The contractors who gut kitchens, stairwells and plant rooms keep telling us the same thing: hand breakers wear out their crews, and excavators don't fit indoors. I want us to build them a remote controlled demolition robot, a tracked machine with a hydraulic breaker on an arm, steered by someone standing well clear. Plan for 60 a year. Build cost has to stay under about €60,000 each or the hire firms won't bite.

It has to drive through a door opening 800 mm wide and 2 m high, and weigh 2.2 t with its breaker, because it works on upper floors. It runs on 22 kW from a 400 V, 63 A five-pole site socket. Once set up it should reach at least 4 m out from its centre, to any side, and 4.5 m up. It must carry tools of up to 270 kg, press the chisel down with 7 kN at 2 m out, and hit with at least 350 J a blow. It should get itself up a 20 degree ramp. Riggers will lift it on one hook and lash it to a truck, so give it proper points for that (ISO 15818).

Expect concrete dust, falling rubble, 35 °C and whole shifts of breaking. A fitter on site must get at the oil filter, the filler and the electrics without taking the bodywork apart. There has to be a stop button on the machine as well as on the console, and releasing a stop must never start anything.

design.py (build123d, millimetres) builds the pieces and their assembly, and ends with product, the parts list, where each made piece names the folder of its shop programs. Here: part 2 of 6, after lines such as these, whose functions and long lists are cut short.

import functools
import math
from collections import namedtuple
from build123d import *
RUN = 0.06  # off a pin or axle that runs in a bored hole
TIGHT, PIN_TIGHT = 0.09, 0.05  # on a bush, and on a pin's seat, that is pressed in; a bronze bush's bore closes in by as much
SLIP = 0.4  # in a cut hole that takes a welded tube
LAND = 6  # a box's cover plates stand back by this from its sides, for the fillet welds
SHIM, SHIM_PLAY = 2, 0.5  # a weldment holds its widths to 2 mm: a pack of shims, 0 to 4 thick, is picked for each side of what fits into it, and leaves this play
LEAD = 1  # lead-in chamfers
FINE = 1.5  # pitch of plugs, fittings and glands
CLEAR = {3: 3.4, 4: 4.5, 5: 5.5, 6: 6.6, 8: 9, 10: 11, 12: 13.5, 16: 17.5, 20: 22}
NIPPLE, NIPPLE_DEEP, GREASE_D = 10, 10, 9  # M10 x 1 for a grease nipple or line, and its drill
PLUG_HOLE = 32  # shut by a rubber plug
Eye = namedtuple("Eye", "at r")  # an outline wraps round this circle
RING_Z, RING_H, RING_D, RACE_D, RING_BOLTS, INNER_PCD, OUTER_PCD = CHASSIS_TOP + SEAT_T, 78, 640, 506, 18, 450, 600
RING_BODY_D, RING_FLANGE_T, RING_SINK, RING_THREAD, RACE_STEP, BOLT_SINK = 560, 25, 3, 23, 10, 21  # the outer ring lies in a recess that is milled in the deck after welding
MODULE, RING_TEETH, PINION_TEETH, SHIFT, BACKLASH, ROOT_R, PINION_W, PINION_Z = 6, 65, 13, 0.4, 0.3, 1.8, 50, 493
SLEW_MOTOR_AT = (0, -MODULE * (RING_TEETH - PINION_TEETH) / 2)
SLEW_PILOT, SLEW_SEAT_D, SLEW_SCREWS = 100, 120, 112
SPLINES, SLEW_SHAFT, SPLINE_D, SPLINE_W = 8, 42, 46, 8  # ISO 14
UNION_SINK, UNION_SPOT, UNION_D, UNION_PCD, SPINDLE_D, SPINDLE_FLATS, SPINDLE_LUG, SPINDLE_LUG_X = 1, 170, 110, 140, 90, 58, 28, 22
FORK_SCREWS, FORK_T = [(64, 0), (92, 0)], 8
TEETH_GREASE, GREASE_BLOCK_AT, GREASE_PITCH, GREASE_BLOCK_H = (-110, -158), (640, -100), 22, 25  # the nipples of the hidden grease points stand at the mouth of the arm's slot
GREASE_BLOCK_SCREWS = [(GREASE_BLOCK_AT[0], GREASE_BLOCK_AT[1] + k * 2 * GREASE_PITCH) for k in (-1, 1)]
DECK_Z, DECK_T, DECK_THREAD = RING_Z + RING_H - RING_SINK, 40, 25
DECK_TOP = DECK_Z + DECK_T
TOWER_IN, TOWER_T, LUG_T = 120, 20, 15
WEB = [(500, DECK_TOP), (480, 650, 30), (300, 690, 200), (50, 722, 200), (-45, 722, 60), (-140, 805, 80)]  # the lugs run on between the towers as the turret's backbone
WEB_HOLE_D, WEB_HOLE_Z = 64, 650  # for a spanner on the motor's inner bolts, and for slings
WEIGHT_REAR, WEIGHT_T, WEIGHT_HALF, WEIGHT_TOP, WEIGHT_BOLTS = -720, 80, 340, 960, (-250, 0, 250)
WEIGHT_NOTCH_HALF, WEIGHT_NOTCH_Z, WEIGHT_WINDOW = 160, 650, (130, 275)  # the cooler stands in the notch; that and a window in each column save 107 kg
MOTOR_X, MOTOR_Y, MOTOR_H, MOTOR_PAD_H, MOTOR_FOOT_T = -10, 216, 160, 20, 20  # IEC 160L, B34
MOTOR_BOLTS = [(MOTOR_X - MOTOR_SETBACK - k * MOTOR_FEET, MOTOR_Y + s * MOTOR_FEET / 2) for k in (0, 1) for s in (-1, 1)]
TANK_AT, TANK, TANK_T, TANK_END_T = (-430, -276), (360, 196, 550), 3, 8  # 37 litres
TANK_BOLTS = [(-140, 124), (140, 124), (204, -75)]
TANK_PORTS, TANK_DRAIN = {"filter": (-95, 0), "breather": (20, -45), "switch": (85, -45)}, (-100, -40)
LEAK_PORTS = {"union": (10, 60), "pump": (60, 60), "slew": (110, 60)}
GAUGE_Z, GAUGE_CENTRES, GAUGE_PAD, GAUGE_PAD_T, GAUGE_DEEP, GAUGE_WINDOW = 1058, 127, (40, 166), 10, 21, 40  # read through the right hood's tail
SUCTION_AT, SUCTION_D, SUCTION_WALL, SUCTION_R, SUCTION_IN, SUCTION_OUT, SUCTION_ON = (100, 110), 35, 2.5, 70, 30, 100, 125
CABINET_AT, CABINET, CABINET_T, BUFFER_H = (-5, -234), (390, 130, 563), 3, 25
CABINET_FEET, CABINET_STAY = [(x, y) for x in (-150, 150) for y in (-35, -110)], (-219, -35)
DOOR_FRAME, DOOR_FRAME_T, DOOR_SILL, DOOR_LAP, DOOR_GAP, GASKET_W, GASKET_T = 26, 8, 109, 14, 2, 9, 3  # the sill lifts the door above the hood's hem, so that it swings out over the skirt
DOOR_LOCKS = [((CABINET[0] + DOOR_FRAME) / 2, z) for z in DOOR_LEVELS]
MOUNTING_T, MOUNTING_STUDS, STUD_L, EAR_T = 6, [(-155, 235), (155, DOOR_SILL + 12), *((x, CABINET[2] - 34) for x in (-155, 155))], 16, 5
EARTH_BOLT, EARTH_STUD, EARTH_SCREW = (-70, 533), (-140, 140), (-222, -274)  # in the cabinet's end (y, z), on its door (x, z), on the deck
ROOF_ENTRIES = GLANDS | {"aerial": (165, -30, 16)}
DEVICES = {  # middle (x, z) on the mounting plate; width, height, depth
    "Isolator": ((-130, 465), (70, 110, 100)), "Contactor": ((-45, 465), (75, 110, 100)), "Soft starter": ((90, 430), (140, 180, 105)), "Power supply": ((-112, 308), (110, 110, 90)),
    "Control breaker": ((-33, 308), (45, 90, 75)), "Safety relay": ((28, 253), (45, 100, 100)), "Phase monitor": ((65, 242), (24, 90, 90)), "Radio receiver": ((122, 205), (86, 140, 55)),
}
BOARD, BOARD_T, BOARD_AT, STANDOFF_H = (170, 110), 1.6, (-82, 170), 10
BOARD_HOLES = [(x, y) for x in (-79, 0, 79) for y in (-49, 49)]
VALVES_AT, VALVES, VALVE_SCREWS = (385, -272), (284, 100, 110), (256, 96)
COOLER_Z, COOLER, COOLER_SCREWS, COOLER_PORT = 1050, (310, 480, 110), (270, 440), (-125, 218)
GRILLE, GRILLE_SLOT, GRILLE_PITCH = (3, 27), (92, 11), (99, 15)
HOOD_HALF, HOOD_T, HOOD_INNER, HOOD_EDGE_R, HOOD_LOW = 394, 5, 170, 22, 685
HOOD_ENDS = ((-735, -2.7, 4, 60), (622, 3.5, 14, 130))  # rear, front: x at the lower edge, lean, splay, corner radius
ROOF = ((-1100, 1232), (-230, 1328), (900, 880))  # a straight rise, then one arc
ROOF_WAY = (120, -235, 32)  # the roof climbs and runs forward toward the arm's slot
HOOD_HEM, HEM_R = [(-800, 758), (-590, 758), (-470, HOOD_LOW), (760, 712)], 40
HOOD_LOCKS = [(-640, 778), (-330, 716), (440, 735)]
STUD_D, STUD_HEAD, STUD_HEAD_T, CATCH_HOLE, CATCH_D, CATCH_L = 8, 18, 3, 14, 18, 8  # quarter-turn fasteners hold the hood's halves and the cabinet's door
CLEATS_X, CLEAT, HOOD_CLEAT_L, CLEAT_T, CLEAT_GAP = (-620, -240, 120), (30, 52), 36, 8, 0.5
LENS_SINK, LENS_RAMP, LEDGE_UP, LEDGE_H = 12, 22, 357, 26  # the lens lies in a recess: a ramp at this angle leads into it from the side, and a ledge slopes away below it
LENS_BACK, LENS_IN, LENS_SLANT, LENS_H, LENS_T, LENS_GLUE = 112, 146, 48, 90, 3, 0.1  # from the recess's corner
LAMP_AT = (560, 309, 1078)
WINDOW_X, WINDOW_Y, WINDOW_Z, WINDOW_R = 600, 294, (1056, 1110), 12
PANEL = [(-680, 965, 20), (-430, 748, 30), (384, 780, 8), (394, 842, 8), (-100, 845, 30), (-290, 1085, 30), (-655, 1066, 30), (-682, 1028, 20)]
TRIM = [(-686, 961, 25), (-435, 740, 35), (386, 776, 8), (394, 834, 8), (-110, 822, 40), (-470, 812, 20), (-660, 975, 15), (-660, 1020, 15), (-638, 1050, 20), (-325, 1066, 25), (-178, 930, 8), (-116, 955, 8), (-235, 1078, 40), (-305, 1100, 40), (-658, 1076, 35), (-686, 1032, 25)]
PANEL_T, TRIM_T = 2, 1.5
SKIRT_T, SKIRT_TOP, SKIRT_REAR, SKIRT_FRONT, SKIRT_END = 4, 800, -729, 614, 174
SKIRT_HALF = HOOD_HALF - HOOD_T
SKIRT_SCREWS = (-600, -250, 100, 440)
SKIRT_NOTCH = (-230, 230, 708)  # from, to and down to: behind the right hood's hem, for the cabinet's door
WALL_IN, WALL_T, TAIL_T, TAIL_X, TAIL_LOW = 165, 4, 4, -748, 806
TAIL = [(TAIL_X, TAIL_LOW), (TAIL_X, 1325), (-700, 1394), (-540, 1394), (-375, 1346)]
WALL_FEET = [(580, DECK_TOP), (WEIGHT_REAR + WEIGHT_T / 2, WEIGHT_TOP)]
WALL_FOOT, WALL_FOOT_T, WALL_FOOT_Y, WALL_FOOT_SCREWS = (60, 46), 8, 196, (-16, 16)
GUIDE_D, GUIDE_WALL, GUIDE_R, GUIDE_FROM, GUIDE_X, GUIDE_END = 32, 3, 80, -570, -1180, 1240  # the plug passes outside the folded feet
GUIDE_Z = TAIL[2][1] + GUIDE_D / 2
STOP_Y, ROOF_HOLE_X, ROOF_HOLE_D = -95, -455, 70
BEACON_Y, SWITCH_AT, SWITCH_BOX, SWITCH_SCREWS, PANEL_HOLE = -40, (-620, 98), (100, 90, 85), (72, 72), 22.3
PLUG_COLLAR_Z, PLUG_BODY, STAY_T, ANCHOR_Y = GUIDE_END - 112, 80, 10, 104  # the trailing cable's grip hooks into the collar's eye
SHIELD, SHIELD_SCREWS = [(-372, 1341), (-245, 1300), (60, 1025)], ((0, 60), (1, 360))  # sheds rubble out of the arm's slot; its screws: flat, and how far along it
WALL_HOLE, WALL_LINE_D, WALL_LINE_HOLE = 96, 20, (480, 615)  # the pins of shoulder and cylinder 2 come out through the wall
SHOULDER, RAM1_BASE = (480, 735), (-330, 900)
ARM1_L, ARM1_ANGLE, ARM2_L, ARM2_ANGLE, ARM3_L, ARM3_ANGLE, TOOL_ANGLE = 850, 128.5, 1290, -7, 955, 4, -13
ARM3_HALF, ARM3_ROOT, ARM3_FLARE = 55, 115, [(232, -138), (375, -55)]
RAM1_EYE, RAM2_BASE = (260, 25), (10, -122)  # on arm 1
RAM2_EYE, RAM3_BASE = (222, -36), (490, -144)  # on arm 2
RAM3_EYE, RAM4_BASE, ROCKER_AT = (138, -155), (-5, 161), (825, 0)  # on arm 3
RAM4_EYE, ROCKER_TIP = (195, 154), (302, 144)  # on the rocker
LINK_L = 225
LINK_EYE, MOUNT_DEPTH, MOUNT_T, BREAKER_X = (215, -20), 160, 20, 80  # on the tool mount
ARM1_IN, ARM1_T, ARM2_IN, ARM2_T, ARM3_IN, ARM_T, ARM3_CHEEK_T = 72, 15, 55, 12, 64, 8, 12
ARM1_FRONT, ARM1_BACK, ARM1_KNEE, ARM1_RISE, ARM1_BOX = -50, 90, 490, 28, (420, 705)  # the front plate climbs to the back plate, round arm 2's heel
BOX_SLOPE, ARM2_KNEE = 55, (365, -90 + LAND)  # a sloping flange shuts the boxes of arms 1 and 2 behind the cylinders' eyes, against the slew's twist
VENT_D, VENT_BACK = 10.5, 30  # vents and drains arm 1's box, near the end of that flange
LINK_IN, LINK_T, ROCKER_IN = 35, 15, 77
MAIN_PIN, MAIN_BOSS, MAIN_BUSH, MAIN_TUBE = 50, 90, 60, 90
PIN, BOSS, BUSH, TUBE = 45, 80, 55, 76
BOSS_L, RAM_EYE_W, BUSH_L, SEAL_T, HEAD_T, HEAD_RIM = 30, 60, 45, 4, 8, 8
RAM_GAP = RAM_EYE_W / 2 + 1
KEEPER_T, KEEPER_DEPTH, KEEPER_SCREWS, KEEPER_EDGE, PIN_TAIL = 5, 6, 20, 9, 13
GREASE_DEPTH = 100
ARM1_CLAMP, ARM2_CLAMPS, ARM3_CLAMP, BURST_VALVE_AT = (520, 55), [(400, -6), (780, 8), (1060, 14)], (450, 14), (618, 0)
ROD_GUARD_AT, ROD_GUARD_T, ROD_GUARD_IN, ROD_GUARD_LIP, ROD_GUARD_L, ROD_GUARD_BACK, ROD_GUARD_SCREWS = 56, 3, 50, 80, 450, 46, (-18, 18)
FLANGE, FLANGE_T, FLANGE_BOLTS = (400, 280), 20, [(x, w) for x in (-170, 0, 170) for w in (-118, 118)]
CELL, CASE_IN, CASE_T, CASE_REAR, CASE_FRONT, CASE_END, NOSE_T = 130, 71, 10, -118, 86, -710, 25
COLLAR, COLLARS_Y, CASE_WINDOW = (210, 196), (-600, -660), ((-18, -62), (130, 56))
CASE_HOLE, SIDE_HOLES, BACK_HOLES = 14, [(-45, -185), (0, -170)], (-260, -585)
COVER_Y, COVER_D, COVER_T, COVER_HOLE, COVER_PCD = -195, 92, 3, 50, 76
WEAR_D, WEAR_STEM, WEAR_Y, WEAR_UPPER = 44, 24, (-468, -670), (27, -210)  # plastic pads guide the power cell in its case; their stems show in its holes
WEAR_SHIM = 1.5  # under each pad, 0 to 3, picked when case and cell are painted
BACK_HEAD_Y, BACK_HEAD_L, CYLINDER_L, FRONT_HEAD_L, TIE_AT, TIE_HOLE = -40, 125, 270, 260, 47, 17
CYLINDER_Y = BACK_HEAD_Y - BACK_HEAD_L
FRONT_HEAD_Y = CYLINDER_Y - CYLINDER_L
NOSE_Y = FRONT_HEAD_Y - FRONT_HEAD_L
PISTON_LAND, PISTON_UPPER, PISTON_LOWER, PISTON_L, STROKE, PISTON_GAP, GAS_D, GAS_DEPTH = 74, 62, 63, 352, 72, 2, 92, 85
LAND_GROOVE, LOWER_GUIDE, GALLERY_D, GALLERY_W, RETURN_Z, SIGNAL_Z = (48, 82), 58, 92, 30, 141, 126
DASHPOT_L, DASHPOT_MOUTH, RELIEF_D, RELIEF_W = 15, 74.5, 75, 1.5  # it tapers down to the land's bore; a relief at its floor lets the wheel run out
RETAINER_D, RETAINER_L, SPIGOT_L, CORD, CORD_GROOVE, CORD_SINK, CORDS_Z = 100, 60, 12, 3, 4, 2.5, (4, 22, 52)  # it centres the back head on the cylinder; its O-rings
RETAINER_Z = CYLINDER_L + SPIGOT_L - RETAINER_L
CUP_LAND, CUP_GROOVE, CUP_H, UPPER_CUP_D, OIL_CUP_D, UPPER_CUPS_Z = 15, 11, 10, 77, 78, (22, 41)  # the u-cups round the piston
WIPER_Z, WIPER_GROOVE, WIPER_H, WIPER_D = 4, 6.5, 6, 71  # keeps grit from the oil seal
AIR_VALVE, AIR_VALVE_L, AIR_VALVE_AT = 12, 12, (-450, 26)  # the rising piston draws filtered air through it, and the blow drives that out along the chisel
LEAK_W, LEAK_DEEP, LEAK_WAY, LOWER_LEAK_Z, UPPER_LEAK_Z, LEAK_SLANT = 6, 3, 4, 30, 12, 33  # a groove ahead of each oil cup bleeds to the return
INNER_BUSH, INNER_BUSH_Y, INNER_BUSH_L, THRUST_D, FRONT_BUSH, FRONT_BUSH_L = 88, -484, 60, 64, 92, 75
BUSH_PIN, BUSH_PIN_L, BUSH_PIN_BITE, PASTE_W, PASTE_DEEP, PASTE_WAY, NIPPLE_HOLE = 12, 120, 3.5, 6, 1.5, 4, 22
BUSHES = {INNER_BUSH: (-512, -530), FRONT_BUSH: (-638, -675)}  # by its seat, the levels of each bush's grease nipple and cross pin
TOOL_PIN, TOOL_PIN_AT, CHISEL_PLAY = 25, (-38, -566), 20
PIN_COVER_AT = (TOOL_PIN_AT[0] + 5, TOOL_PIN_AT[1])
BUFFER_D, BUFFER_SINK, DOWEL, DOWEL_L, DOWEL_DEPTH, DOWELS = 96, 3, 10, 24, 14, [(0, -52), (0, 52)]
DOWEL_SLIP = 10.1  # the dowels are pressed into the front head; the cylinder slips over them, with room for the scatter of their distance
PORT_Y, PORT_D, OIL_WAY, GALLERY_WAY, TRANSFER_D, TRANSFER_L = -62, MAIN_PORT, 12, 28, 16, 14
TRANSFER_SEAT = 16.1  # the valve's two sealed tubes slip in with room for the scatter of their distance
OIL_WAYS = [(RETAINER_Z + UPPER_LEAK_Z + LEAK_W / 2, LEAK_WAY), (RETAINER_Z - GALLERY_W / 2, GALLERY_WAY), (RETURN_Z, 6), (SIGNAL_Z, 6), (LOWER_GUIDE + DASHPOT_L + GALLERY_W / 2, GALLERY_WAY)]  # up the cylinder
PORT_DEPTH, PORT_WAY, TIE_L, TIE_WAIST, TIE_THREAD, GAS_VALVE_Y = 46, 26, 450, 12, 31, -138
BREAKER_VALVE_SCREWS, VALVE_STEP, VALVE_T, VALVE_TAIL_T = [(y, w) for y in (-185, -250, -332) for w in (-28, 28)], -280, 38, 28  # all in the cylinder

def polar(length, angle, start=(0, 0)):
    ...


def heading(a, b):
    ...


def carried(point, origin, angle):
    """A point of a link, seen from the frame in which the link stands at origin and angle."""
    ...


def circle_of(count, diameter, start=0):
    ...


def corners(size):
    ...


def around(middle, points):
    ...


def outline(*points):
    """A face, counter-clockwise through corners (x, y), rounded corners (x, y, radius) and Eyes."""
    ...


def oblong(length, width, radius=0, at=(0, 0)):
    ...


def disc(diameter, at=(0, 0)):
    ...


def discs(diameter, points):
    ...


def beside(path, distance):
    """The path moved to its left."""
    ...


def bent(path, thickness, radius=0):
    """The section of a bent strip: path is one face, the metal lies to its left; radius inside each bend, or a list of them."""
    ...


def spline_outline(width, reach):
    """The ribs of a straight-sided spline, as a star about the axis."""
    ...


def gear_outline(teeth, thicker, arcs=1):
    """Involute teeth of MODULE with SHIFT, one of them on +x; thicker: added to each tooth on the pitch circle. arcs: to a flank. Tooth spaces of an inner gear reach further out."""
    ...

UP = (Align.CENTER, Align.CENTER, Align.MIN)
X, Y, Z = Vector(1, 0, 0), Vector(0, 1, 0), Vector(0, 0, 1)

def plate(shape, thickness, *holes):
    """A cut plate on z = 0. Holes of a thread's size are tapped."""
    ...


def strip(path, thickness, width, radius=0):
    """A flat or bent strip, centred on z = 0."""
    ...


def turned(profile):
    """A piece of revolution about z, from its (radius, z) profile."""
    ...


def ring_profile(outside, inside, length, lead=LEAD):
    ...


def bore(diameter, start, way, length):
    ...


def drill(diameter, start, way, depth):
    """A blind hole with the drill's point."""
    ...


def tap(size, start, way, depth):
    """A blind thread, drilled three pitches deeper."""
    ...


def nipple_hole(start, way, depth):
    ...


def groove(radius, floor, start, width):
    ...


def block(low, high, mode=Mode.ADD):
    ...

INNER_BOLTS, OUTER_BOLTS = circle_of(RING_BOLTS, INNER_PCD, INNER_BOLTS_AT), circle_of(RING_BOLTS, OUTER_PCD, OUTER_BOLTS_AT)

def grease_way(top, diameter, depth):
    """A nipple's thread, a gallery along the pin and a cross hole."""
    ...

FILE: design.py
# ---------------------------------------------------------------- turret
def skirt_path():
    """The skirt's outer face on the left side, from the arm's slot round to the middle of the tail."""
    splay = math.tan(math.radians(HOOD_ENDS[1][2]))
    return [(SKIRT_FRONT + (SKIRT_HALF - SKIRT_END) * splay, SKIRT_END), (SKIRT_FRONT, SKIRT_HALF), (SKIRT_REAR, SKIRT_HALF), (SKIRT_REAR, 1)]


SKIRT_RADII = [end[3] - HOOD_T - SKIRT_T for end in HOOD_ENDS[::-1]]
WALL_SCREWS = [[(x + k, side * WALL_FOOT_Y) for side in (-1, 1) for k in WALL_FOOT_SCREWS] for x, _ in WALL_FEET]
WEIGHT_X = WALL_FEET[1][0]
DECK_THREADS = {12: around(SLEW_MOTOR_AT, corners((SLEW_SCREWS, SLEW_SCREWS))) + MOTOR_BOLTS, 8: [*around(CABINET_AT, CABINET_FEET), EARTH_SCREW, *GREASE_BLOCK_SCREWS],
                10: FORK_SCREWS + around(TANK_AT, TANK_BOLTS) + around(VALVES_AT, corners(VALVE_SCREWS)) + WALL_SCREWS[0]}
DECK_ACCESS = INNER_BOLTS[1]  # each of the inner ring's screws comes under this hole as the turret slews
RECESS = (RACE_D - 6, RING_D + 0.1)


def deck_plate():
    nose, front, rear, _ = beside(skirt_path(), SKIRT_T)[0]
    left = [(*nose, 10), (*front, SKIRT_RADII[0] + 1), (*rear, SKIRT_RADII[1] + 1)]
    holes = [disc(SPINDLE_D + 6), disc(SLEW_SEAT_D + SLIP, SLEW_MOTOR_AT), *discs(50, around(TANK_AT, [TANK_DRAIN]))]
    holes += [disc(PLUG_HOLE, DECK_ACCESS), *discs(CLEAR[20], [(WEIGHT_X, y) for y in WEIGHT_BOLTS])]
    return plate(outline(*left, *((x, -y, r) for x, y, r in left[::-1])), DECK_T, *holes)


def make_deck():
    blank = deck_plate()
    with BuildPart() as part:
        add(blank)
        extrude(disc(RECESS[1]) - disc(RECESS[0]), RING_SINK, dir=Z, mode=Mode.SUBTRACT)
        for p in OUTER_BOLTS:
            tap(16, (*p, RING_SINK), Z, RING_THREAD)
        nipple_hole((*TEETH_GREASE, DECK_T), -Z, DECK_T)
        for size, points in DECK_THREADS.items():
            for p in points:
                tap(size, (*p, DECK_T), -Z, DECK_THREAD)
        for x in SKIRT_SCREWS:
            for side in (-1, 1):
                tap(8, (x, side * (SKIRT_HALF - SKIRT_T), DECK_T / 2), Y * -side, 16)
    return part.part


def slew_seat_profile():
    return ring_profile(SLEW_SEAT_D, SLEW_PILOT, DECK_T + LAND)


def make_slew_seat():
    return turned(slew_seat_profile())


def make_tower():
    return plate(outline((SHOULDER[0] - 185, DECK_TOP), (SHOULDER[0] + 66, DECK_TOP), Eye(SHOULDER, 66)), TOWER_T, disc(MAIN_BOSS + SLIP, SHOULDER))


def make_ram_lug():
    x, z = RAM1_BASE
    shape = outline((x - 260, DECK_TOP), *WEB, (x + 52, z - 80, 40), Eye(RAM1_BASE, 52))
    return plate(shape, LUG_T, disc(BOSS + SLIP, RAM1_BASE), *discs(WEB_HOLE_D, [(x, WEB_HOLE_Z) for x, _ in MOTOR_BOLTS[::2]]))


def make_counterweight():
    high, low = WEIGHT_TOP - DECK_TOP, WEIGHT_NOTCH_Z - DECK_TOP
    right = [(WEIGHT_HALF, 0, 20), (WEIGHT_HALF, high, 20), (WEIGHT_NOTCH_HALF, high, 5), (WEIGHT_NOTCH_HALF, low, 10)]
    with BuildPart() as part:
        windows = [oblong(*WEIGHT_WINDOW, 15, (y, low + WEIGHT_WINDOW[1] / 2)) for y in WEIGHT_BOLTS[::2]]
        add(plate(outline(*right, *((-y, z, r) for y, z, r in right[::-1])), WEIGHT_T, *windows))
        for y in WEIGHT_BOLTS:
            tap(20, (y, 0, WEIGHT_T / 2), Y, 40)
        for x, y in WALL_SCREWS[1]:
            tap(10, (y, high, x - WEIGHT_REAR), -Y, 22)
    return part.part


def pinion_blank():
    return ring_profile(MODULE * (PINION_TEETH + 2 + 2 * SHIFT), SLEW_SHAFT, PINION_W, 0.5)


def make_pinion():
    with BuildPart() as part:
        add(turned(pinion_blank()))
        teeth = gear_outline(PINION_TEETH, -BACKLASH, 2)
        extrude(teeth.fillet_2d(ROOT_R, teeth.vertices().group_by(lambda v: round(v.center().length, 1))[0]), PINION_W, dir=Z, mode=Mode.INTERSECT)
        extrude(outline(*spline_outline(SPLINE_W, SPLINE_D / 2)), PINION_W, dir=Z, mode=Mode.SUBTRACT)
    return part.part


def make_pinion_washer():
    return plate(disc(SPLINE_D + 10), 4, disc(CLEAR[10]))


def make_union_fork():
    half, wide, near, far, throat = SPINDLE_LUG / 2 + 0.3, RAM_GAP - 5, SPINDLE_LUG_X + 1, FORK_SCREWS[1][0] + 16, SPINDLE_D / 2 + 2
    shape = outline((near, -wide, 2), (far, -wide, 8), (far, wide, 8), (near, wide, 2), (near, half, 2), (throat, half, 3), (throat, -half, 3), (near, -half, 2))
    return plate(shape, FORK_T, *discs(CLEAR[10], FORK_SCREWS))


def make_motor_pad():
    return plate(disc(50), MOTOR_PAD_H, disc(CLEAR[12]))


def make_tank_wall():
    """This angle and the port wall's make the tank's walls."""
    x, y = TANK[0] / 2, TANK[1] / 2
    return strip([(TANK_T - x, -y), (x, -y), (x, y)], TANK_T, TANK[2], 2 * TANK_T)


GAUGE_BOLTS = [(0, k * GAUGE_CENTRES / 2) for k in (-1, 1)]


def make_tank_port_wall():
    x, y = TANK[0] / 2, TANK[1] / 2
    with BuildPart() as part:
        add(strip([(x - TANK_T, y), (-x, y), (-x, -y)], TANK_T, TANK[2], 2 * TANK_T))
        bore(SUCTION_D + SLIP, (SUCTION_AT[0], y, SUCTION_AT[1] - TANK[2] / 2), -Y, TANK_T)
        for _, z in GAUGE_BOLTS:
            bore(CLEAR[12], (-x, 0, GAUGE_Z + z - DECK_TOP - TANK_END_T - TANK[2] / 2), X, TANK_T)
    return part.part


def make_gauge_pad():
    return plate(oblong(*GAUGE_PAD, 8), GAUGE_PAD_T, *discs(12, GAUGE_BOLTS))


def make_tank_floor():
    x, y = TANK[0] / 2 + LAND, TANK[1] / 2 + LAND
    shape = outline((-x, -y, 8), (x + 36, -y, 12), (x + 36, 52 - y, 12), (x, 52 - y, 8), (x, y + 38, 12), (-x, y + 38, 12))
    return plate(shape, TANK_END_T, *discs(CLEAR[10], TANK_BOLTS), disc(16, TANK_DRAIN))


FILTER_SCREWS = around(TANK_PORTS["filter"], [(-56, 0), (56, 0)])


def make_tank_lid():
    """Its ear steadies the top of the cabinet."""
    x, y, (u, v) = TANK[0] / 2 + LAND, TANK[1] / 2 + LAND, (a + b - c for a, b, c in zip(CABINET_AT, CABINET_STAY, TANK_AT))
    shape = outline((-x, -y, 8), (x, -y, 8), (x, v - 18, 10), (u + 18, v - 18, 12), (u + 18, v + 18, 12), (x, v + 18, 10), (x, y, 8), (-x, y, 8))
    holes = [disc(82, TANK_PORTS["filter"]), *discs(8, FILTER_SCREWS), disc(20, TANK_PORTS["breather"]), *discs(16, [TANK_PORTS["switch"], *LEAK_PORTS.values()])]
    return plate(shape, TANK_END_T, *holes, disc(CLEAR[8], (u, v)))


def make_suction_elbow():
    with BuildPart() as part:
        with BuildLine() as path:
            FilletPolyline((0, -SUCTION_IN), (0, SUCTION_OUT), (SUCTION_ON, SUCTION_OUT), radius=SUCTION_R)
        with BuildSketch(Plane((0, -SUCTION_IN, 0), z_dir=Y)):
            Circle(SUCTION_D / 2)
            Circle(SUCTION_D / 2 - SUCTION_WALL, mode=Mode.SUBTRACT)
        sweep(path=path.line)
    return part.part


def device_screws(name):
    (x, z), (_, high, _) = DEVICES[name]
    return [(x, z - high / 2 - 7), (x, z + high / 2 + 7)]


BOARD_SCREWS = around(BOARD_AT, BOARD_HOLES)


def make_cabinet_body():
    x, deep, high = CABINET[0] / 2, CABINET[1], CABINET[2]
    with BuildPart() as part:
        with BuildSketch():
            add(bent([(x, -deep), (x, 0), (-x, 0), (-x, -deep)], CABINET_T, CABINET_T))
        extrude(amount=high)
        bore(CLEAR[8], (-x, *EARTH_BOLT), X, CABINET_T)
    return part.part


def cabinet_end(ear, *holes):
    x, deep = CABINET[0] / 2, CABINET[1]
    return plate(outline((-x, -deep), (x, -deep), (x, 0, 2 * CABINET_T), (-x, 0, 2 * CABINET_T), *ear), CABINET_T, *holes)


def make_cabinet_floor():
    return cabinet_end([], *discs(CLEAR[8], CABINET_FEET))


def make_cabinet_roof():
    """Its ear lies on a buffer on the tank's lid."""
    x, (u, v) = -CABINET[0] / 2, CABINET_STAY
    ear = [(x, v + 18, 5), (u - 18, v + 18, 12), (u - 18, v - 18, 12), (x, v - 18, 5)]
    return cabinet_end(ear, *(disc(d + 0.4, (x, y)) for x, y, d in ROOF_ENTRIES.values()), disc(CLEAR[8], CABINET_STAY))


def door_opening(grown=0):
    top = CABINET[2] + CABINET_T - DOOR_FRAME
    return oblong(CABINET[0] + 2 * (grown - DOOR_FRAME), top - DOOR_SILL + 2 * grown, 3, (0, (top + DOOR_SILL) / 2))


def make_door_frame():
    """It stands out at both sides, so that hinges and locks lie outside the sealed room."""
    shape = oblong(CABINET[0] + 2 * DOOR_FRAME, CABINET[2] + 2 * CABINET_T, 3, (0, CABINET[2] / 2))
    return plate(shape, DOOR_FRAME_T, door_opening(), *discs(CATCH_HOLE, DOOR_LOCKS))


def make_door_gasket():
    return plate(door_opening(1 + GASKET_W), GASKET_T, door_opening(1))


def make_cabinet_door():
    x, low, top = CABINET[0] / 2, DOOR_SILL - DOOR_LAP, CABINET[2] + CABINET_T
    return plate(outline((-x, low, 3), (x + DOOR_FRAME, low, 3), (x + DOOR_FRAME, top, 3), (-x, top, 3)), CABINET_T, *discs(CLEAR[STUD_D], DOOR_LOCKS))


def make_mounting_plate():
    return plate(door_opening(-2), MOUNTING_T, *discs(8.5, MOUNTING_STUDS), *discs(5, [p for name in DEVICES for p in device_screws(name)]), *discs(3, BOARD_SCREWS))


def make_valve_board():
    return plate(oblong(*BOARD), BOARD_T, *discs(3.2, BOARD_HOLES))


# ---------------------------------------------------------------- hood
def skirt(side):
    with BuildPart() as part:
        with BuildSketch(Plane.XY.offset(DECK_Z)):
            add(bent(skirt_path(), SKIRT_T, SKIRT_RADII))
        extrude(amount=SKIRT_TOP - DECK_Z)
        for x in SKIRT_SCREWS:
            bore(CLEAR[8], (x, SKIRT_HALF, DECK_Z + DECK_T / 2), -Y, SKIRT_T)
        for x, z in HOOD_LOCKS:
            bore(CATCH_HOLE, (x, SKIRT_HALF, z), -Y, SKIRT_T)
        if side < 0:
            start, end, low = SKIRT_NOTCH
            extrude(Plane.XZ * outline((start, low, 10), (end, low, 10), (end, SKIRT_TOP), (start, SKIRT_TOP)), SKIRT_HALF, dir=Y, mode=Mode.SUBTRACT)
            mirror(about=Plane.XZ, mode=Mode.REPLACE)
    return part.part


def make_left_skirt():
    return skirt(1)


def make_right_skirt():
    return skirt(-1)


HOOD_CORNER, LENS_R = Pos(HOOD_ENDS[1][0], HOOD_HALF, HOOD_LOW) * Rot(0, HOOD_ENDS[1][1], 0), HOOD_ENDS[1][3] - LENS_SINK


def recess_floor(back, inward):
    """In the plan of the hood's front corner: the ramp, the corner of the lens's recess and its front, to these lengths."""
    _, _, splay, radius = HOOD_ENDS[1]
    centre, half = (-radius * math.tan(math.radians(90 - splay) / 2), -radius), (90 - splay - LENS_RAMP) / 2
    corner = polar(LENS_R / math.cos(math.radians(half)), splay + half, centre)
    return [polar(back, 180 - LENS_RAMP, corner), corner, polar(inward, splay - 90, corner)]


def lens_recess(inset):
    """What that recess takes from the hood's body."""
    floor, slope, out = recess_floor(250, 400), LEDGE_H / LENS_SINK, 2 * LENS_SINK
    knee = LEDGE_UP - inset * math.tan(math.atan(1 / slope) / 2)
    with BuildPart() as part:
        with BuildLine() as path:
            FilletPolyline(*floor, radius=LENS_R)
        with BuildSketch(Plane((*floor[0], 0), x_dir=polar(1, 90 - LENS_RAMP), z_dir=polar(1, -LENS_RAMP))):
            add(outline((-inset, knee), (out, knee - slope * (out + inset)), (out, 900), (-inset, 900)))
        sweep(path=path.line)
    return part.part


@functools.cache
def hood_body(inset=0):
    """The left hood half as a solid, running on past its trimmed edges; inset: so far inside its outer face."""
    deep, recess = 300 + 2 * inset, lens_recess(inset)
    roof = Plane((0, HOOD_HALF, 0), x_dir=(-ROOF_WAY[1], ROOF_WAY[0], 0), z_dir=ROOF_WAY)
    a, b, c = (tuple(roof.to_local_coords(Vector(x, HOOD_HALF, z)))[:2] for x, z in ROOF)
    with BuildPart() as body:
        for x, lean, splay, radius in HOOD_ENDS:
            way, slope = math.copysign(1, x), math.tan(math.radians(splay))
            face = -way * inset / math.cos(math.radians(splay))
            plan = [(face + way * slope * deep, -deep), (face + way * slope * inset, -inset, radius - inset), (-way * 1800, -inset), (-way * 1800, -deep)]
            with BuildSketch(Plane((x, HOOD_HALF, HOOD_LOW), x_dir=X.rotate(Axis.Y, lean), z_dir=Z.rotate(Axis.Y, lean))):
                add(outline(*plan[:: int(way)]))
            extrude(amount=900, both=True, mode=Mode.ADD if way < 0 else Mode.INTERSECT)
        add(HOOD_CORNER * recess, mode=Mode.SUBTRACT)
        with BuildSketch(roof):
            with BuildLine():
                rise = Line(a, b)
                TangentArc(b, c, tangent=rise % 1)
                Polyline(c, (c[0], 300), (a[0], 300), a)
            make_face()
            if inset:
                offset(amount=-inset, kind=Kind.INTERSECTION)
        extrude(amount=900, both=True, mode=Mode.INTERSECT)
        split(bisect_by=Plane((0, HOOD_HALF, HOOD_LOW - 25 - inset), z_dir=(0, -0.25, 1)))
        fillet([e for e in body.edges() if e.bounding_box().min.Z > WINDOW_Z[0] and e.bounding_box().max.Y > HOOD_INNER], HOOD_EDGE_R - inset)
    return body.part


def roof_plane(x, y):
    """The plane that touches the left roof from below."""
    point, normal = max(hood_body(HOOD_T).find_intersection_points(Axis((x, y, 0), Z)), key=lambda hit: hit[0].Z)
    return Plane(point, x_dir=Y.cross(normal), z_dir=normal)


@functools.cache
def under_roof(x):
    """That plane at the middle of a cleat whose edge meets the slot's wall."""
    first = roof_plane(x, WALL_FOOT_Y)
    edge = min(first.from_local_coords((0, -CLEAT[1] / 2, -CLEAT_GAP - z)).Y for z in (0, CLEAT_T))
    return roof_plane(x, WALL_FOOT_Y - edge + WALL_IN + WALL_T)


GAUGE_SIGHT = (HOOD_ENDS[0][0] - 30, TANK_AT[1], GAUGE_Z)


def hood(side):
    outer, inner, holes = hood_body(), hood_body(HOOD_T), [under_roof(x) for x in CLEATS_X]
    with BuildPart() as part:
        add(outer)
        add(inner, mode=Mode.SUBTRACT)
        split(bisect_by=Plane.XZ.offset(-HOOD_INNER), keep=Keep.BOTTOM)
        below = outline((HOOD_HEM[0][0], 400), (HOOD_HEM[-1][0], 400), HOOD_HEM[-1], *((*p, HEM_R) for p in HOOD_HEM[-2:0:-1]), HOOD_HEM[0])
        extrude(Plane.XZ * below, HOOD_HALF + 1, dir=Y, mode=Mode.SUBTRACT)
        window = oblong(200, WINDOW_Z[1] - WINDOW_Z[0], WINDOW_R, (WINDOW_X + 100, sum(WINDOW_Z) / 2))
        extrude(Plane.XZ.offset(-WINDOW_Y) * window, HOOD_HALF, dir=Y, mode=Mode.SUBTRACT)
        for x, z in HOOD_LOCKS:
            bore(CLEAR[STUD_D], (x, HOOD_HALF, z), -Y, HOOD_T)
        for plane in holes:
            bore(CLEAR[STUD_D], plane.origin - plane.z_dir, plane.z_dir, HOOD_T + 2)
        if side < 0:
            mirror(about=Plane.XZ, mode=Mode.REPLACE)
            bore(GAUGE_WINDOW, GAUGE_SIGHT, X, GAUGE_WINDOW)
    return part.part


def make_left_hood():
    return hood(1)


def make_right_hood():
    return hood(-1)


def lens(side):
    """Wraps the hood's front corner, in its recess; its rear end slants."""
    floor = recess_floor(LENS_BACK, LENS_IN)
    with BuildPart() as part:
        add(strip(beside(floor, LENS_GLUE)[0], LENS_T, LENS_H, LENS_R + LENS_GLUE))
        with BuildSketch(Plane((*floor[0], 0), x_dir=polar(1, -LENS_RAMP), z_dir=polar(-1, 90 - LENS_RAMP))):
            add(outline((0, LENS_H / 2), (0, -LENS_H / 2), (LENS_SLANT, -LENS_H / 2)))
        extrude(amount=2 * LENS_T, both=True, mode=Mode.SUBTRACT)
        if side < 0:
            mirror(about=Plane.XZ, mode=Mode.REPLACE)
    return part.part


def make_left_lens():
    return lens(1)


def make_right_lens():
    return lens(-1)


def make_side_panel():
    return plate(outline(*PANEL), PANEL_T)


def make_side_trim():
    return plate(outline(*TRIM), TRIM_T)


WALL_HOLES = [SHOULDER, carried(RAM2_BASE, SHOULDER, ARM1_ANGLE)]


def make_slot_wall():
    (_, low), (rear, high) = WALL_FEET
    arch = [(rear + WEIGHT_T / 2, high), (rear + WEIGHT_T / 2, 1255, 40), (-250, 1255, 80), (30, 1005, 80), (395, 1005, 60), (395, low)]
    top = [(696, low), (724, 1165, 30), (540, 1276, 600), (330, 1343, 900), (60, 1377, 1200), (-330, 1338, 200), (-540, 1398, 40), (-703, 1398, 25), (TAIL_X - 4, 1327, 25), (TAIL_X - 4, TAIL_LOW), (WEIGHT_REAR - 4, TAIL_LOW), (WEIGHT_REAR - 4, high)]
    return plate(outline(*arch, *top), WALL_T, *discs(WALL_HOLE, WALL_HOLES), disc(WALL_LINE_D, WALL_LINE_HOLE))


TAIL_WAY = Vector(polar(1, heading(TAIL[1], TAIL[2]) + 90))
STOP_AT = (Vector(TAIL[1]) + Vector(TAIL[2])) / 2
ROOF_HOLE_WAY = Vector(polar(1, heading(TAIL[3], TAIL[4]) + 90))
ROOF_HOLE = Vector(polar(ROOF_HOLE_X - TAIL[3][0], heading(TAIL[3], TAIL[4]), TAIL[3]))


def make_top_cover():
    with BuildPart() as part:
        add(strip(TAIL[::-1], TAIL_T, 2 * WALL_IN, 20))
        with BuildSketch(Plane((TAIL_X, COOLER_Z, 0), x_dir=-Z, z_dir=X)):  # the cooler's grille
            with GridLocations(*GRILLE_PITCH, *GRILLE):
                SlotOverall(*GRILLE_SLOT)
            add(discs(CLEAR[8], corners(COOLER_SCREWS)))
        extrude(amount=TAIL_T, mode=Mode.SUBTRACT)
        for y in (STOP_Y, BEACON_Y):
            bore(PANEL_HOLE, STOP_AT - Z * y + TAIL_WAY, -TAIL_WAY, TAIL_T + 2)
        for (x, y), diameter in [(SWITCH_AT, PANEL_HOLE), *((p, CLEAR[5]) for p in around(SWITCH_AT, corners(SWITCH_SCREWS)))]:
            bore(diameter, (x, TAIL[2][1], -y), -Y, TAIL_T)
        bore(ROOF_HOLE_D, ROOF_HOLE + ROOF_HOLE_WAY, -ROOF_HOLE_WAY, TAIL_T + 2)
    return part.part

def shield_seats():
    """The planes of its screws on the shield's underside, in the side view."""
    ways = [heading(a, b) for a, b in zip(SHIELD, SHIELD[1:])]
    return [Plane((*polar(along, ways[k], SHIELD[k]), side * (WALL_IN - CLEAT[1] / 2)), x_dir=polar(1, ways[k]), z_dir=polar(1, ways[k] + 90)) for k, along in SHIELD_SCREWS for side in (1, -1)]


def make_slot_shield():
    with BuildPart() as part:
        add(strip(SHIELD, TAIL_T, 2 * WALL_IN - 2, 20))
        for seat in shield_seats():
            bore(CLEAR[8], seat.origin, seat.z_dir, TAIL_T)
    return part.part


def make_wall_foot():
    return plate(oblong(*WALL_FOOT, 0, (0, WALL_IN + WALL_T + WALL_FOOT[1] / 2 - WALL_FOOT_Y)), WALL_FOOT_T, *discs(CLEAR[10], [(k, 0) for k in WALL_FOOT_SCREWS]))


def make_cleat():
    return plate(oblong(*CLEAT), CLEAT_T, disc(8))


def make_hood_cleat():
    return plate(oblong(HOOD_CLEAT_L, CLEAT[1]), CLEAT_T, disc(CATCH_HOLE))


LAMP_SCREWS = [(LAMP_AT[1], k * 36) for k in (-1, 1)]


def make_lamp_bracket():
    return plate(outline((WALL_IN + WALL_T, -46), (LAMP_AT[1] + 25, -46, 8), (LAMP_AT[1] + 25, 46, 8), (WALL_IN + WALL_T, 46)), WALL_T, *discs(4, LAMP_SCREWS), disc(16.5, (LAMP_AT[1], 0)))


def make_cable_guide():
    with BuildPart() as part:
        with BuildLine() as path:
            FilletPolyline((GUIDE_FROM, 0, GUIDE_Z), (GUIDE_X, 0, GUIDE_Z), (GUIDE_X, 0, GUIDE_END), radius=GUIDE_R)
        with BuildSketch(Plane((GUIDE_FROM, 0, GUIDE_Z), z_dir=-X)):
            Circle(GUIDE_D / 2)
            Circle(GUIDE_D / 2 - GUIDE_WALL, mode=Mode.SUBTRACT)
        sweep(path=path.line)
    return part.part


def make_plug_stay():
    """Stands beside the plug, from the guide down to the collar: (y, z)."""
    tube, near, far, low, top = GUIDE_D / 2, PLUG_BODY / 2 + 6, PLUG_BODY / 2 + 40, PLUG_COLLAR_Z + STAY_T, GUIDE_Z - GUIDE_R
    return plate(outline((tube, top), (tube, GUIDE_END + 28), (near, GUIDE_END + 10, 20), (near, low), (far, low), (far, GUIDE_END + 30, 40)), STAY_T)


def make_plug_collar():
    return plate(outline(Eye((0, 0), PLUG_BODY / 2 + 15), Eye((0, ANCHOR_Y), 24)), STAY_T, disc(PLUG_BODY + 1), disc(22, (0, ANCHOR_Y)))


# ---------------------------------------------------------------- arm
def seen_from(line, point):
    """How far the point lies along the line, and to its left."""
    return carried((point[0] - line[0][0], point[1] - line[0][1]), (0, 0), -heading(*line))


def flange_end(knee, way, cover):
    """Where a flange ends whose inner edge butts on the opposite cover plate; its end face makes the weld's groove."""
    slope = math.radians(way - heading(*cover))
    return polar((seen_from(cover, knee)[1] - ARM_T * (1 + abs(math.cos(slope)))) / abs(math.sin(slope)), way, knee)


def tube_end(cover, centre):
    """Where a cover plate ends whose inner edge butts on a main tube."""
    along, off = seen_from(cover, centre)
    return polar(along - math.copysign(math.sqrt((MAIN_TUBE / 2) ** 2 - (off - ARM_T) ** 2), along), heading(*cover), cover[0])


def make_arm_1_side():
    shape = outline(Eye((0, 0), 62), Eye(RAM2_BASE, 55), (210, ARM1_FRONT, 150), (700, ARM1_FRONT, 200), Eye((ARM1_L, 0), 60), (710, ARM1_BACK, 200), (240, ARM1_BACK, 200))
    return plate(shape, ARM1_T, disc(MAIN_TUBE + SLIP), *discs(MAIN_BOSS + SLIP, [(ARM1_L, 0), RAM1_EYE, RAM2_BASE]), disc(8, ARM1_CLAMP))


ARM1_FRONT_FLAT, ARM1_BACK_FLAT = [(x, ARM1_FRONT + LAND) for x in (60, ARM1_KNEE)], [(x, ARM1_BACK - LAND) for x in ARM1_BOX[::-1]]


def make_arm_1_front():
    return strip([*ARM1_FRONT_FLAT, flange_end(ARM1_FRONT_FLAT[1], ARM1_RISE, ARM1_BACK_FLAT)], ARM_T, 2 * ARM1_IN, 20)


def make_arm_1_back():
    end = flange_end(ARM1_BACK_FLAT[1], 180 + BOX_SLOPE, ARM1_FRONT_FLAT)
    with BuildPart() as part:
        add(strip([*ARM1_BACK_FLAT, end], ARM_T, 2 * ARM1_IN, 20))
        bore(VENT_D, polar(VENT_BACK, BOX_SLOPE, end), polar(1, BOX_SLOPE - 90), ARM_T)
    return part.part


def make_arm_2_side():
    shape = outline(Eye((0, 0), 58), (135, -150, 100), Eye(RAM3_BASE, 50), (650, -79, 120), Eye((ARM2_L, 0), 55), (150, 22, 200))
    holes = [*discs(MAIN_TUBE + SLIP, [(0, 0), (ARM2_L, 0)]), *discs(BOSS + SLIP, [RAM2_EYE, RAM3_BASE]), *discs(8, ARM2_CLAMPS)]
    return plate(shape, ARM2_T, *holes)


ARM2_TOP = [(ARM2_L - 55, 53.4 - LAND), (60, 19.4 - LAND)]


def make_arm_2_top():
    return strip([tube_end(ARM2_TOP, centre) for centre in ((ARM2_L, 0), (0, 0))], ARM_T, 2 * ARM2_IN)


def make_arm_2_bottom():
    flat = [ARM2_KNEE, (ARM2_L - 55, -57 + LAND)]
    return strip([flange_end(ARM2_KNEE, 180 - BOX_SLOPE, ARM2_TOP), ARM2_KNEE, tube_end(flat, (ARM2_L, 0))], ARM_T, 2 * ARM2_IN, 20)


def make_arm_3_side():
    shape = outline((ARM3_ROOT, -ARM3_HALF, 10), (*ARM3_FLARE[0], 10), (*ARM3_FLARE[1], 150), Eye((ARM3_L, 0), ARM3_HALF), (ARM3_ROOT, ARM3_HALF, 10))
    return plate(shape, ARM_T, *discs(TUBE + SLIP, [ROCKER_AT, (ARM3_L, 0)]), *discs(8, [ARM3_CLAMP, BURST_VALVE_AT]))


def make_arm_3_cheek():
    shape = outline(Eye((0, 0), 62), (72, -140, 60), Eye(RAM3_EYE, 50), (205, -150, 30), (320, -9, 30), (308, 66, 15), (155, 80, 80), (70, 150, 80), Eye(RAM4_BASE, 49))
    return plate(shape, ARM3_CHEEK_T, disc(MAIN_BOSS + SLIP), *discs(BOSS + SLIP, [RAM3_EYE, RAM4_BASE]))


def make_arm_3_top():
    return strip([(ARM3_L, ARM3_HALF - LAND), (ARM3_ROOT + LAND, ARM3_HALF - LAND), (ARM3_ROOT + LAND, -ARM3_HALF + 10)], ARM_T, 2 * ARM3_IN, 20)


def make_arm_3_bottom():
    return strip(beside([*ARM3_FLARE, (ARM3_L, -ARM3_HALF)], LAND)[0], ARM_T, 2 * ARM3_IN, 20)


def make_rocker():
    shape = outline(Eye((0, 0), 51), (88, 100, 60), Eye(ROCKER_TIP, 51), Eye(RAM4_EYE, 51), (35, 165, 110))
    return plate(shape, MOUNT_T, *discs(BOSS + SLIP, [(0, 0), RAM4_EYE, ROCKER_TIP]))


def make_link_plate():
    return plate(outline(Eye((0, 0), 48), Eye((LINK_L, 0), 48)), LINK_T, *discs(TUBE + SLIP, [(0, 0), (LINK_L, 0)]))


def make_mount_ear():
    low = MOUNT_T - MOUNT_DEPTH
    return plate(outline(Eye((0, 0), 51), (-51, low), (LINK_EYE[0] + 25, low), Eye(LINK_EYE, 51)), MOUNT_T, *discs(BOSS + SLIP, [(0, 0), LINK_EYE]))


def make_mount_plate():
    return plate(oblong(*FLANGE, 20), MOUNT_T, *discs(CLEAR[16], FLANGE_BOLTS))


def make_rod_guard():
    with BuildPart() as part:
        with BuildSketch(Plane((0, 0, 0), x_dir=-Z, z_dir=X)):
            half, top = ROD_GUARD_IN + ROD_GUARD_T, ROD_GUARD_AT + ROD_GUARD_T
            add(bent([(half, top - ROD_GUARD_LIP), (half, top), (-half, top), (-half, top - ROD_GUARD_LIP)], ROD_GUARD_T, ROD_GUARD_T))
        extrude(amount=-ROD_GUARD_L)
        for w in ROD_GUARD_SCREWS:
            bore(CLEAR[8], (-16, top, w), -Y, ROD_GUARD_T)
    return part.part


def keeper_screws(pin):
    return [(k * KEEPER_SCREWS, pin / 2 - KEEPER_DEPTH + KEEPER_EDGE) for k in (-1, 1)]


def make_keeper():
    return plate(outline((-31, 0, 2), (31, 0, 2), (31, 20, 8), (-31, 20, 8)), KEEPER_T, *discs(CLEAR[8], [(k * KEEPER_SCREWS, KEEPER_EDGE) for k in (-1, 1)]))


def boss_profile(pin, length):
    return ring_profile(MAIN_BOSS if pin == MAIN_PIN else BOSS, pin, length)


def boss(pin, length, keeper=False):
    """A pin's seat, welded through a plate; on the far side it is tapped for the keeper."""
    with BuildPart() as part:
        add(turned(boss_profile(pin, length)))
        for x, y in keeper_screws(pin) if keeper else []:
            tap(8, (x, y, length), -Z, 14)
    return part.part


LONG_HALF, MID_HALF, SHORT_HALF, MAIN_HALF, ROOT_HALF = ROCKER_IN + BOSS_L, ARM2_IN + ARM2_T + 10, RAM_GAP + BOSS_L, ARM1_IN + BOSS_L, TOWER_IN + BOSS_L


def make_main_boss():
    return boss(MAIN_PIN, BOSS_L)


def make_main_keeper_boss():
    return boss(MAIN_PIN, BOSS_L, True)


def make_short_boss():
    return boss(PIN, BOSS_L)


def make_short_keeper_boss():
    return boss(PIN, BOSS_L, True)


def make_mid_boss():
    return boss(PIN, MID_HALF - RAM_GAP)


def make_mid_keeper_boss():
    return boss(PIN, MID_HALF - RAM_GAP, True)


def make_long_boss():
    return boss(PIN, LONG_HALF - RAM_GAP)


def make_long_keeper_boss():
    return boss(PIN, LONG_HALF - RAM_GAP, True)


def make_ram_boss():
    return boss(MAIN_PIN, MAIN_HALF - RAM_GAP)


def make_ram_keeper_boss():
    return boss(MAIN_PIN, MAIN_HALF - RAM_GAP, True)


ROOT_TUBE_L, MAIN_TUBE_L, TUBE_L = (2 * (fork - SHIM - SHIM_PLAY) for fork in (TOWER_IN, ARM1_IN, ROCKER_IN))


def make_root_tube():
    return turned(ring_profile(MAIN_TUBE, MAIN_BUSH, ROOT_TUBE_L))


def make_main_tube():
    return turned(ring_profile(MAIN_TUBE, MAIN_BUSH, MAIN_TUBE_L))


def make_pivot_tube():
    return turned(ring_profile(TUBE, BUSH, TUBE_L))


def bush_profile(seat, pin):
    return ring_profile(seat + TIGHT, pin + TIGHT, BUSH_L)


def make_main_bush():
    return turned(bush_profile(MAIN_BUSH, MAIN_PIN))


def make_pivot_bush():
    return turned(bush_profile(BUSH, PIN))


def pin_profile(diameter, half):
    r, head, end = (diameter - RUN) / 2, diameter / 2 + HEAD_RIM, -half - PIN_TAIL
    return [(0, end), (r - 2, end), (r, end + 2), (r, half), (head, half), (head, half + HEAD_T - 2), (head - 2, half + HEAD_T), (0, half + HEAD_T)]


def arm_pin(diameter, half, greased=False):
    """A headed pin, slotted for its keeper. One that runs in a tube's two bushes has a grease way, which opens between them."""
    with BuildPart() as part:
        add(turned(pin_profile(diameter, half)))
        if greased:
            grease_way(half + HEAD_T, diameter, GREASE_DEPTH)
        block((-diameter, diameter / 2 - KEEPER_DEPTH, -half - KEEPER_T - 0.5), (diameter, diameter, -half + 0.5), Mode.SUBTRACT)
    return part.part


def make_root_pin():
    return arm_pin(MAIN_PIN, ROOT_HALF, True)


def make_main_pin():
    return arm_pin(MAIN_PIN, MAIN_HALF, True)


def make_long_pin():
    return arm_pin(PIN, LONG_HALF, True)


def make_main_ram_pin():
    return arm_pin(MAIN_PIN, MAIN_HALF)


def make_long_ram_pin():
    return arm_pin(PIN, LONG_HALF)


def make_mid_pin():
    return arm_pin(PIN, MID_HALF)


def make_short_pin():
    return arm_pin(PIN, SHORT_HALF)


# ---------------------------------------------------------------- breaker
CASE_BACK = [(CASE_REAR, -FLANGE_T), (CASE_REAR, -290), (-CASE_IN, -435), (-CASE_IN, CASE_END)]
CASE_FACE = [(CASE_IN, CASE_END), (CASE_IN, -435), (CASE_FRONT, -170), (CASE_FRONT, -FLANGE_T)]
CASE_OUT = CASE_IN + CASE_T + LAND
WEAR_HOLE, SIDE_PADS, COVER_SCREWS = WEAR_STEM + SLIP, [WEAR_UPPER, *((0, y) for y in WEAR_Y)], circle_of(4, COVER_PCD, 45)


def case_side(*holes):
    back, face = (beside(path[::-1], CASE_T + LAND)[0][::-1] for path in (CASE_BACK, CASE_FACE))
    rounded = lambda path: [path[0], *((*p, 60) for p in path[1:-1]), path[-1]]
    return plate(outline(*rounded(back), *rounded(face)), CASE_T, oblong(*CASE_WINDOW[1], 20, CASE_WINDOW[0]), *discs(CASE_HOLE, SIDE_HOLES), *discs(WEAR_HOLE, SIDE_PADS), *holes)


def make_case_side():
    """The tool pin is driven out through the 18 mm hole."""
    return case_side(disc(18, TOOL_PIN_AT))


PIN_COVER_SCREWS = around(PIN_COVER_AT, [(KEEPER_EDGE, k * KEEPER_SCREWS) for k in (-1, 1)])


def make_case_pin_side():
    return case_side(disc(TOOL_PIN + 5, TOOL_PIN_AT), *discs(8, PIN_COVER_SCREWS))


def make_case_back():
    with BuildPart() as part:
        add(strip(CASE_BACK[::-1], CASE_T, 2 * CASE_IN, 25))
        for (y, w), diameter in [((COVER_Y, 0), COVER_HOLE), *((p, 6) for p in around((COVER_Y, 0), COVER_SCREWS)), *(((y, 0), CASE_HOLE) for y in BACK_HOLES), *(((y, 0), WEAR_HOLE) for y in WEAR_Y)]:
            bore(diameter, (0, y, w), -X, CASE_T - CASE_REAR)
    return part.part


def make_case_cover():
    return plate(disc(COVER_D), COVER_T, *discs(CLEAR[6], COVER_SCREWS))


def make_case_face():
    """Holed for the charging hose, the grease gun and the pads."""
    with BuildPart() as part:
        add(strip(CASE_FACE[::-1], CASE_T, 2 * CASE_IN, 25))
        for y, diameter in [(GAS_VALVE_Y, PLUG_HOLE), *((y, NIPPLE_HOLE) for y, _ in BUSHES.values()), *((y, WEAR_HOLE) for y in WEAR_Y)]:
            bore(diameter, (0, y, 0), X, CASE_FRONT + CASE_T)
    return part.part


def wear_pad_profile():
    """Its shoulder lies on its shims, at z = 0."""
    stem, head, thick, end = WEAR_STEM / 2, WEAR_D / 2, CASE_IN - CELL / 2 - WEAR_SHIM - SHIM_PLAY, LEAD - CASE_T - WEAR_SHIM
    return [(0, end), (stem - LEAD, end), (stem, end + LEAD), (stem, 0), (head, 0), (head, thick - 2), (head - 2, thick), (0, thick)]


def make_wear_pad():
    return turned(wear_pad_profile())


def make_case_flange():
    return plate(oblong(*FLANGE, 20), FLANGE_T, oblong(CASE_FRONT - CASE_REAR, 2 * CASE_IN, 2, ((CASE_FRONT + CASE_REAR) / 2, 0)), *discs(CLEAR[16], FLANGE_BOLTS))


def make_case_collar():
    return plate(oblong(*COLLAR, 14), NOSE_T, oblong(2 * CASE_OUT + SLIP, 2 * (CASE_IN + CASE_T) + SLIP))


def make_case_nose():
    return plate(oblong(*COLLAR, 14), NOSE_T, disc(FRONT_BUSH + 14))


def make_nose_buffer():
    return plate(oblong(2 * CASE_IN, 2 * CASE_IN, 5), NOSE_Y - CASE_END, disc(FRONT_BUSH + 14))


TIES = corners((2 * TIE_AT, 2 * TIE_AT))
BACK_HEAD_BORE = [(RETAINER_D / 2 + LEAD, 0), (RETAINER_D / 2, LEAD), (RETAINER_D / 2, SPIGOT_L), (GAS_D / 2, SPIGOT_L), (GAS_D / 2, GAS_DEPTH), (0, GAS_DEPTH)]
LOWER_R, LOWER_GALLERY = PISTON_LOWER / 2, LOWER_GUIDE + DASHPOT_L
GUIDE_GROOVES = [(WIPER_D / 2, WIPER_Z, WIPER_GROOVE), (OIL_CUP_D / 2, CUP_LAND, CUP_GROOVE), (LOWER_R + LEAK_DEEP, LOWER_LEAK_Z, LEAK_W)]
GUIDE_BORE = [(LOWER_R + LEAD, 0), (LOWER_R, LEAD), *(p for g in GUIDE_GROOVES for p in groove(LOWER_R, *g)), (LOWER_R, LOWER_GUIDE - LEAD)]
DASHPOT_TAPER = [(PISTON_LAND / 2, LOWER_GUIDE + RELIEF_W), (DASHPOT_MOUTH / 2, LOWER_GALLERY)]
DASHPOT_BORE = [(LOWER_R + LEAD, LOWER_GUIDE), (RELIEF_D / 2, LOWER_GUIDE), (RELIEF_D / 2, LOWER_GUIDE + RELIEF_W), *DASHPOT_TAPER, *groove(PISTON_LAND / 2, GALLERY_D / 2, LOWER_GALLERY, GALLERY_W)[1:]]
LAND_BORE = [(PISTON_LAND / 2, RETAINER_Z - GALLERY_W), (GALLERY_D / 2, RETAINER_Z - GALLERY_W), (GALLERY_D / 2, RETAINER_Z), (RETAINER_D / 2, RETAINER_Z), (RETAINER_D / 2, CYLINDER_L - LEAD), (RETAINER_D / 2 + LEAD, CYLINDER_L)]
CYLINDER_BORE = [*GUIDE_BORE, *DASHPOT_BORE, *LAND_BORE]
LEAK_IN, LEAK_RUN = -X.rotate(Axis.Y, LEAK_SLANT), (CELL / 2 - LOWER_R - LEAK_DEEP / 2) / math.cos(math.radians(LEAK_SLANT))  # the lower groove's way slants up to the valve
LEAK_MOUTH = Vector(-LOWER_R - LEAK_DEEP / 2, 0, LOWER_LEAK_Z + LEAK_W / 2) + LEAK_IN * LEAK_RUN
BUSH_SEAT = INNER_BUSH_Y - NOSE_Y
FRONT_HEAD_BORE = [(FRONT_BUSH / 2 + LEAD, 0), (FRONT_BUSH / 2, LEAD), (FRONT_BUSH / 2, BUSH_SEAT - INNER_BUSH_L - 4), (INNER_BUSH / 2, BUSH_SEAT - INNER_BUSH_L), (INNER_BUSH / 2, BUSH_SEAT), (36, BUSH_SEAT), (36, FRONT_HEAD_L)]
BUSH_PINS = [(BUSH_PIN_BITE - (seat + BUSH_PIN) / 2, y) for seat, (_, y) in BUSHES.items()]


def cell_block(length, hollow):
    """A length of square bar on z = 0, bored to that profile."""
    room = turned([(0, 0), *hollow, *([(0, length)] if hollow[-1][0] else [])])
    with BuildPart() as part:
        Box(CELL, CELL, length, align=UP)
        add(room, mode=Mode.SUBTRACT)
    return part.part


def make_back_head():
    blank = cell_block(BACK_HEAD_L, BACK_HEAD_BORE)
    with BuildPart() as part:
        add(blank)
        bore(BUFFER_D, Z * BACK_HEAD_L, -Z, BUFFER_SINK)
        for x, y in TIES:
            bore(TIE_HOLE, (x, y, 0), Z, BACK_HEAD_L)
        for side in (-1, 1):  # inlet and outlet, their ways to the valve, and the seats of its transfer tubes
            drill(19, (0, side * CELL / 2, PORT_Y - CYLINDER_Y), Y * -side, PORT_DEPTH)
            bore(PORT_D, (0, side * CELL / 2, PORT_Y - CYLINDER_Y), Y * -side, 18)
            drill(OIL_WAY, (-CELL / 2, side * PORT_WAY, PORT_Y - CYLINDER_Y), X, CELL / 2)
            drill(TRANSFER_SEAT, (-CELL / 2, side * PORT_WAY, PORT_Y - CYLINDER_Y), X, TRANSFER_L + 2)
        bore(GREASE_D, (CELL / 2, 0, GAS_VALVE_Y - CYLINDER_Y), -X, 30)  # nitrogen is charged here
        bore(NIPPLE, (CELL / 2, 0, GAS_VALVE_Y - CYLINDER_Y), -X, 12)
    return part.part


def make_breaker_cylinder():
    blank = cell_block(CYLINDER_L, CYLINDER_BORE)
    with BuildPart() as part:
        add(blank)
        for x, y in TIES:
            bore(TIE_HOLE, (x, y, 0), Z, CYLINDER_L)
        for z, diameter in OIL_WAYS:
            bore(diameter, (-CELL / 2, 0, z), X, CELL / 2)
        bore(LEAK_WAY, LEAK_MOUTH + LEAK_IN * LEAK_WAY, -LEAK_IN, LEAK_RUN + LEAK_WAY)
        for p in DOWELS:
            drill(DOWEL_SLIP, (*p, 0), Z, DOWEL_DEPTH)
        for y, w in BREAKER_VALVE_SCREWS:
            tap(8, (-CELL / 2, w, y - FRONT_HEAD_Y), X, 14)
    return part.part


AIR_INLET = (CELL / 2, -AIR_VALVE_AT[1], AIR_VALVE_AT[0] - NOSE_Y)


def make_front_head():
    blank = cell_block(FRONT_HEAD_L, FRONT_HEAD_BORE)
    with BuildPart() as part:
        add(blank)
        for x, y in TIES:
            tap(16, (x, y, FRONT_HEAD_L), -Z, TIE_THREAD)
        for p in DOWELS:
            drill(DOWEL, (*p, FRONT_HEAD_L), -Z, DOWEL_DEPTH)
        for (x, y), diameter in [(TOOL_PIN_AT, TOOL_PIN), *((p, BUSH_PIN) for p in BUSH_PINS)]:
            bore(diameter, (x, -CELL / 2, y - NOSE_Y), Y, CELL)
        for y, _ in BUSHES.values():
            nipple_hole((CELL / 2, 0, y - NOSE_Y), -X, 25)
        bore(AIR_VALVE - FINE, AIR_INLET, -X, CELL / 2 - 10)
        bore(AIR_VALVE, AIR_INLET, -X, AIR_VALVE_L + 2 * FINE)
    return part.part


def retainer_profile():
    """Outside: three O-rings, with the leak oil's groove between the lower two. Inside: the leak oil's groove, then a u-cup for the oil and one for the gas."""
    a, b, floor = PISTON_UPPER / 2, (RETAINER_D - RUN) / 2, RETAINER_D / 2 - CORD_SINK
    inside = [*groove(a, a + LEAK_DEEP, UPPER_LEAK_Z, LEAK_W), *(p for z in UPPER_CUPS_Z for p in groove(a, UPPER_CUP_D / 2, z, CUP_GROOVE))]
    outside = [p for z, wide in sorted([(UPPER_LEAK_Z, LEAK_W), *((z, CORD_GROOVE) for z in CORDS_Z)]) for p in groove(b, floor, z, wide)]
    return [(a + LEAD, 0), (b - LEAD, 0), (b, LEAD), *outside, (b, RETAINER_L - LEAD), (b - LEAD, RETAINER_L), (a + LEAD, RETAINER_L), (a, RETAINER_L - LEAD), *inside[::-1], (a, LEAD)]


def ported(profile, diameter, level):
    """A ring with one hole right across it, which joins its inner groove to its outer."""
    with BuildPart() as part:
        add(turned(profile))
        bore(diameter, (-CELL / 2, 0, level), X, CELL)
    return part.part


def make_seal_retainer():
    return ported(retainer_profile(), LEAK_WAY, UPPER_LEAK_Z + LEAK_W / 2)
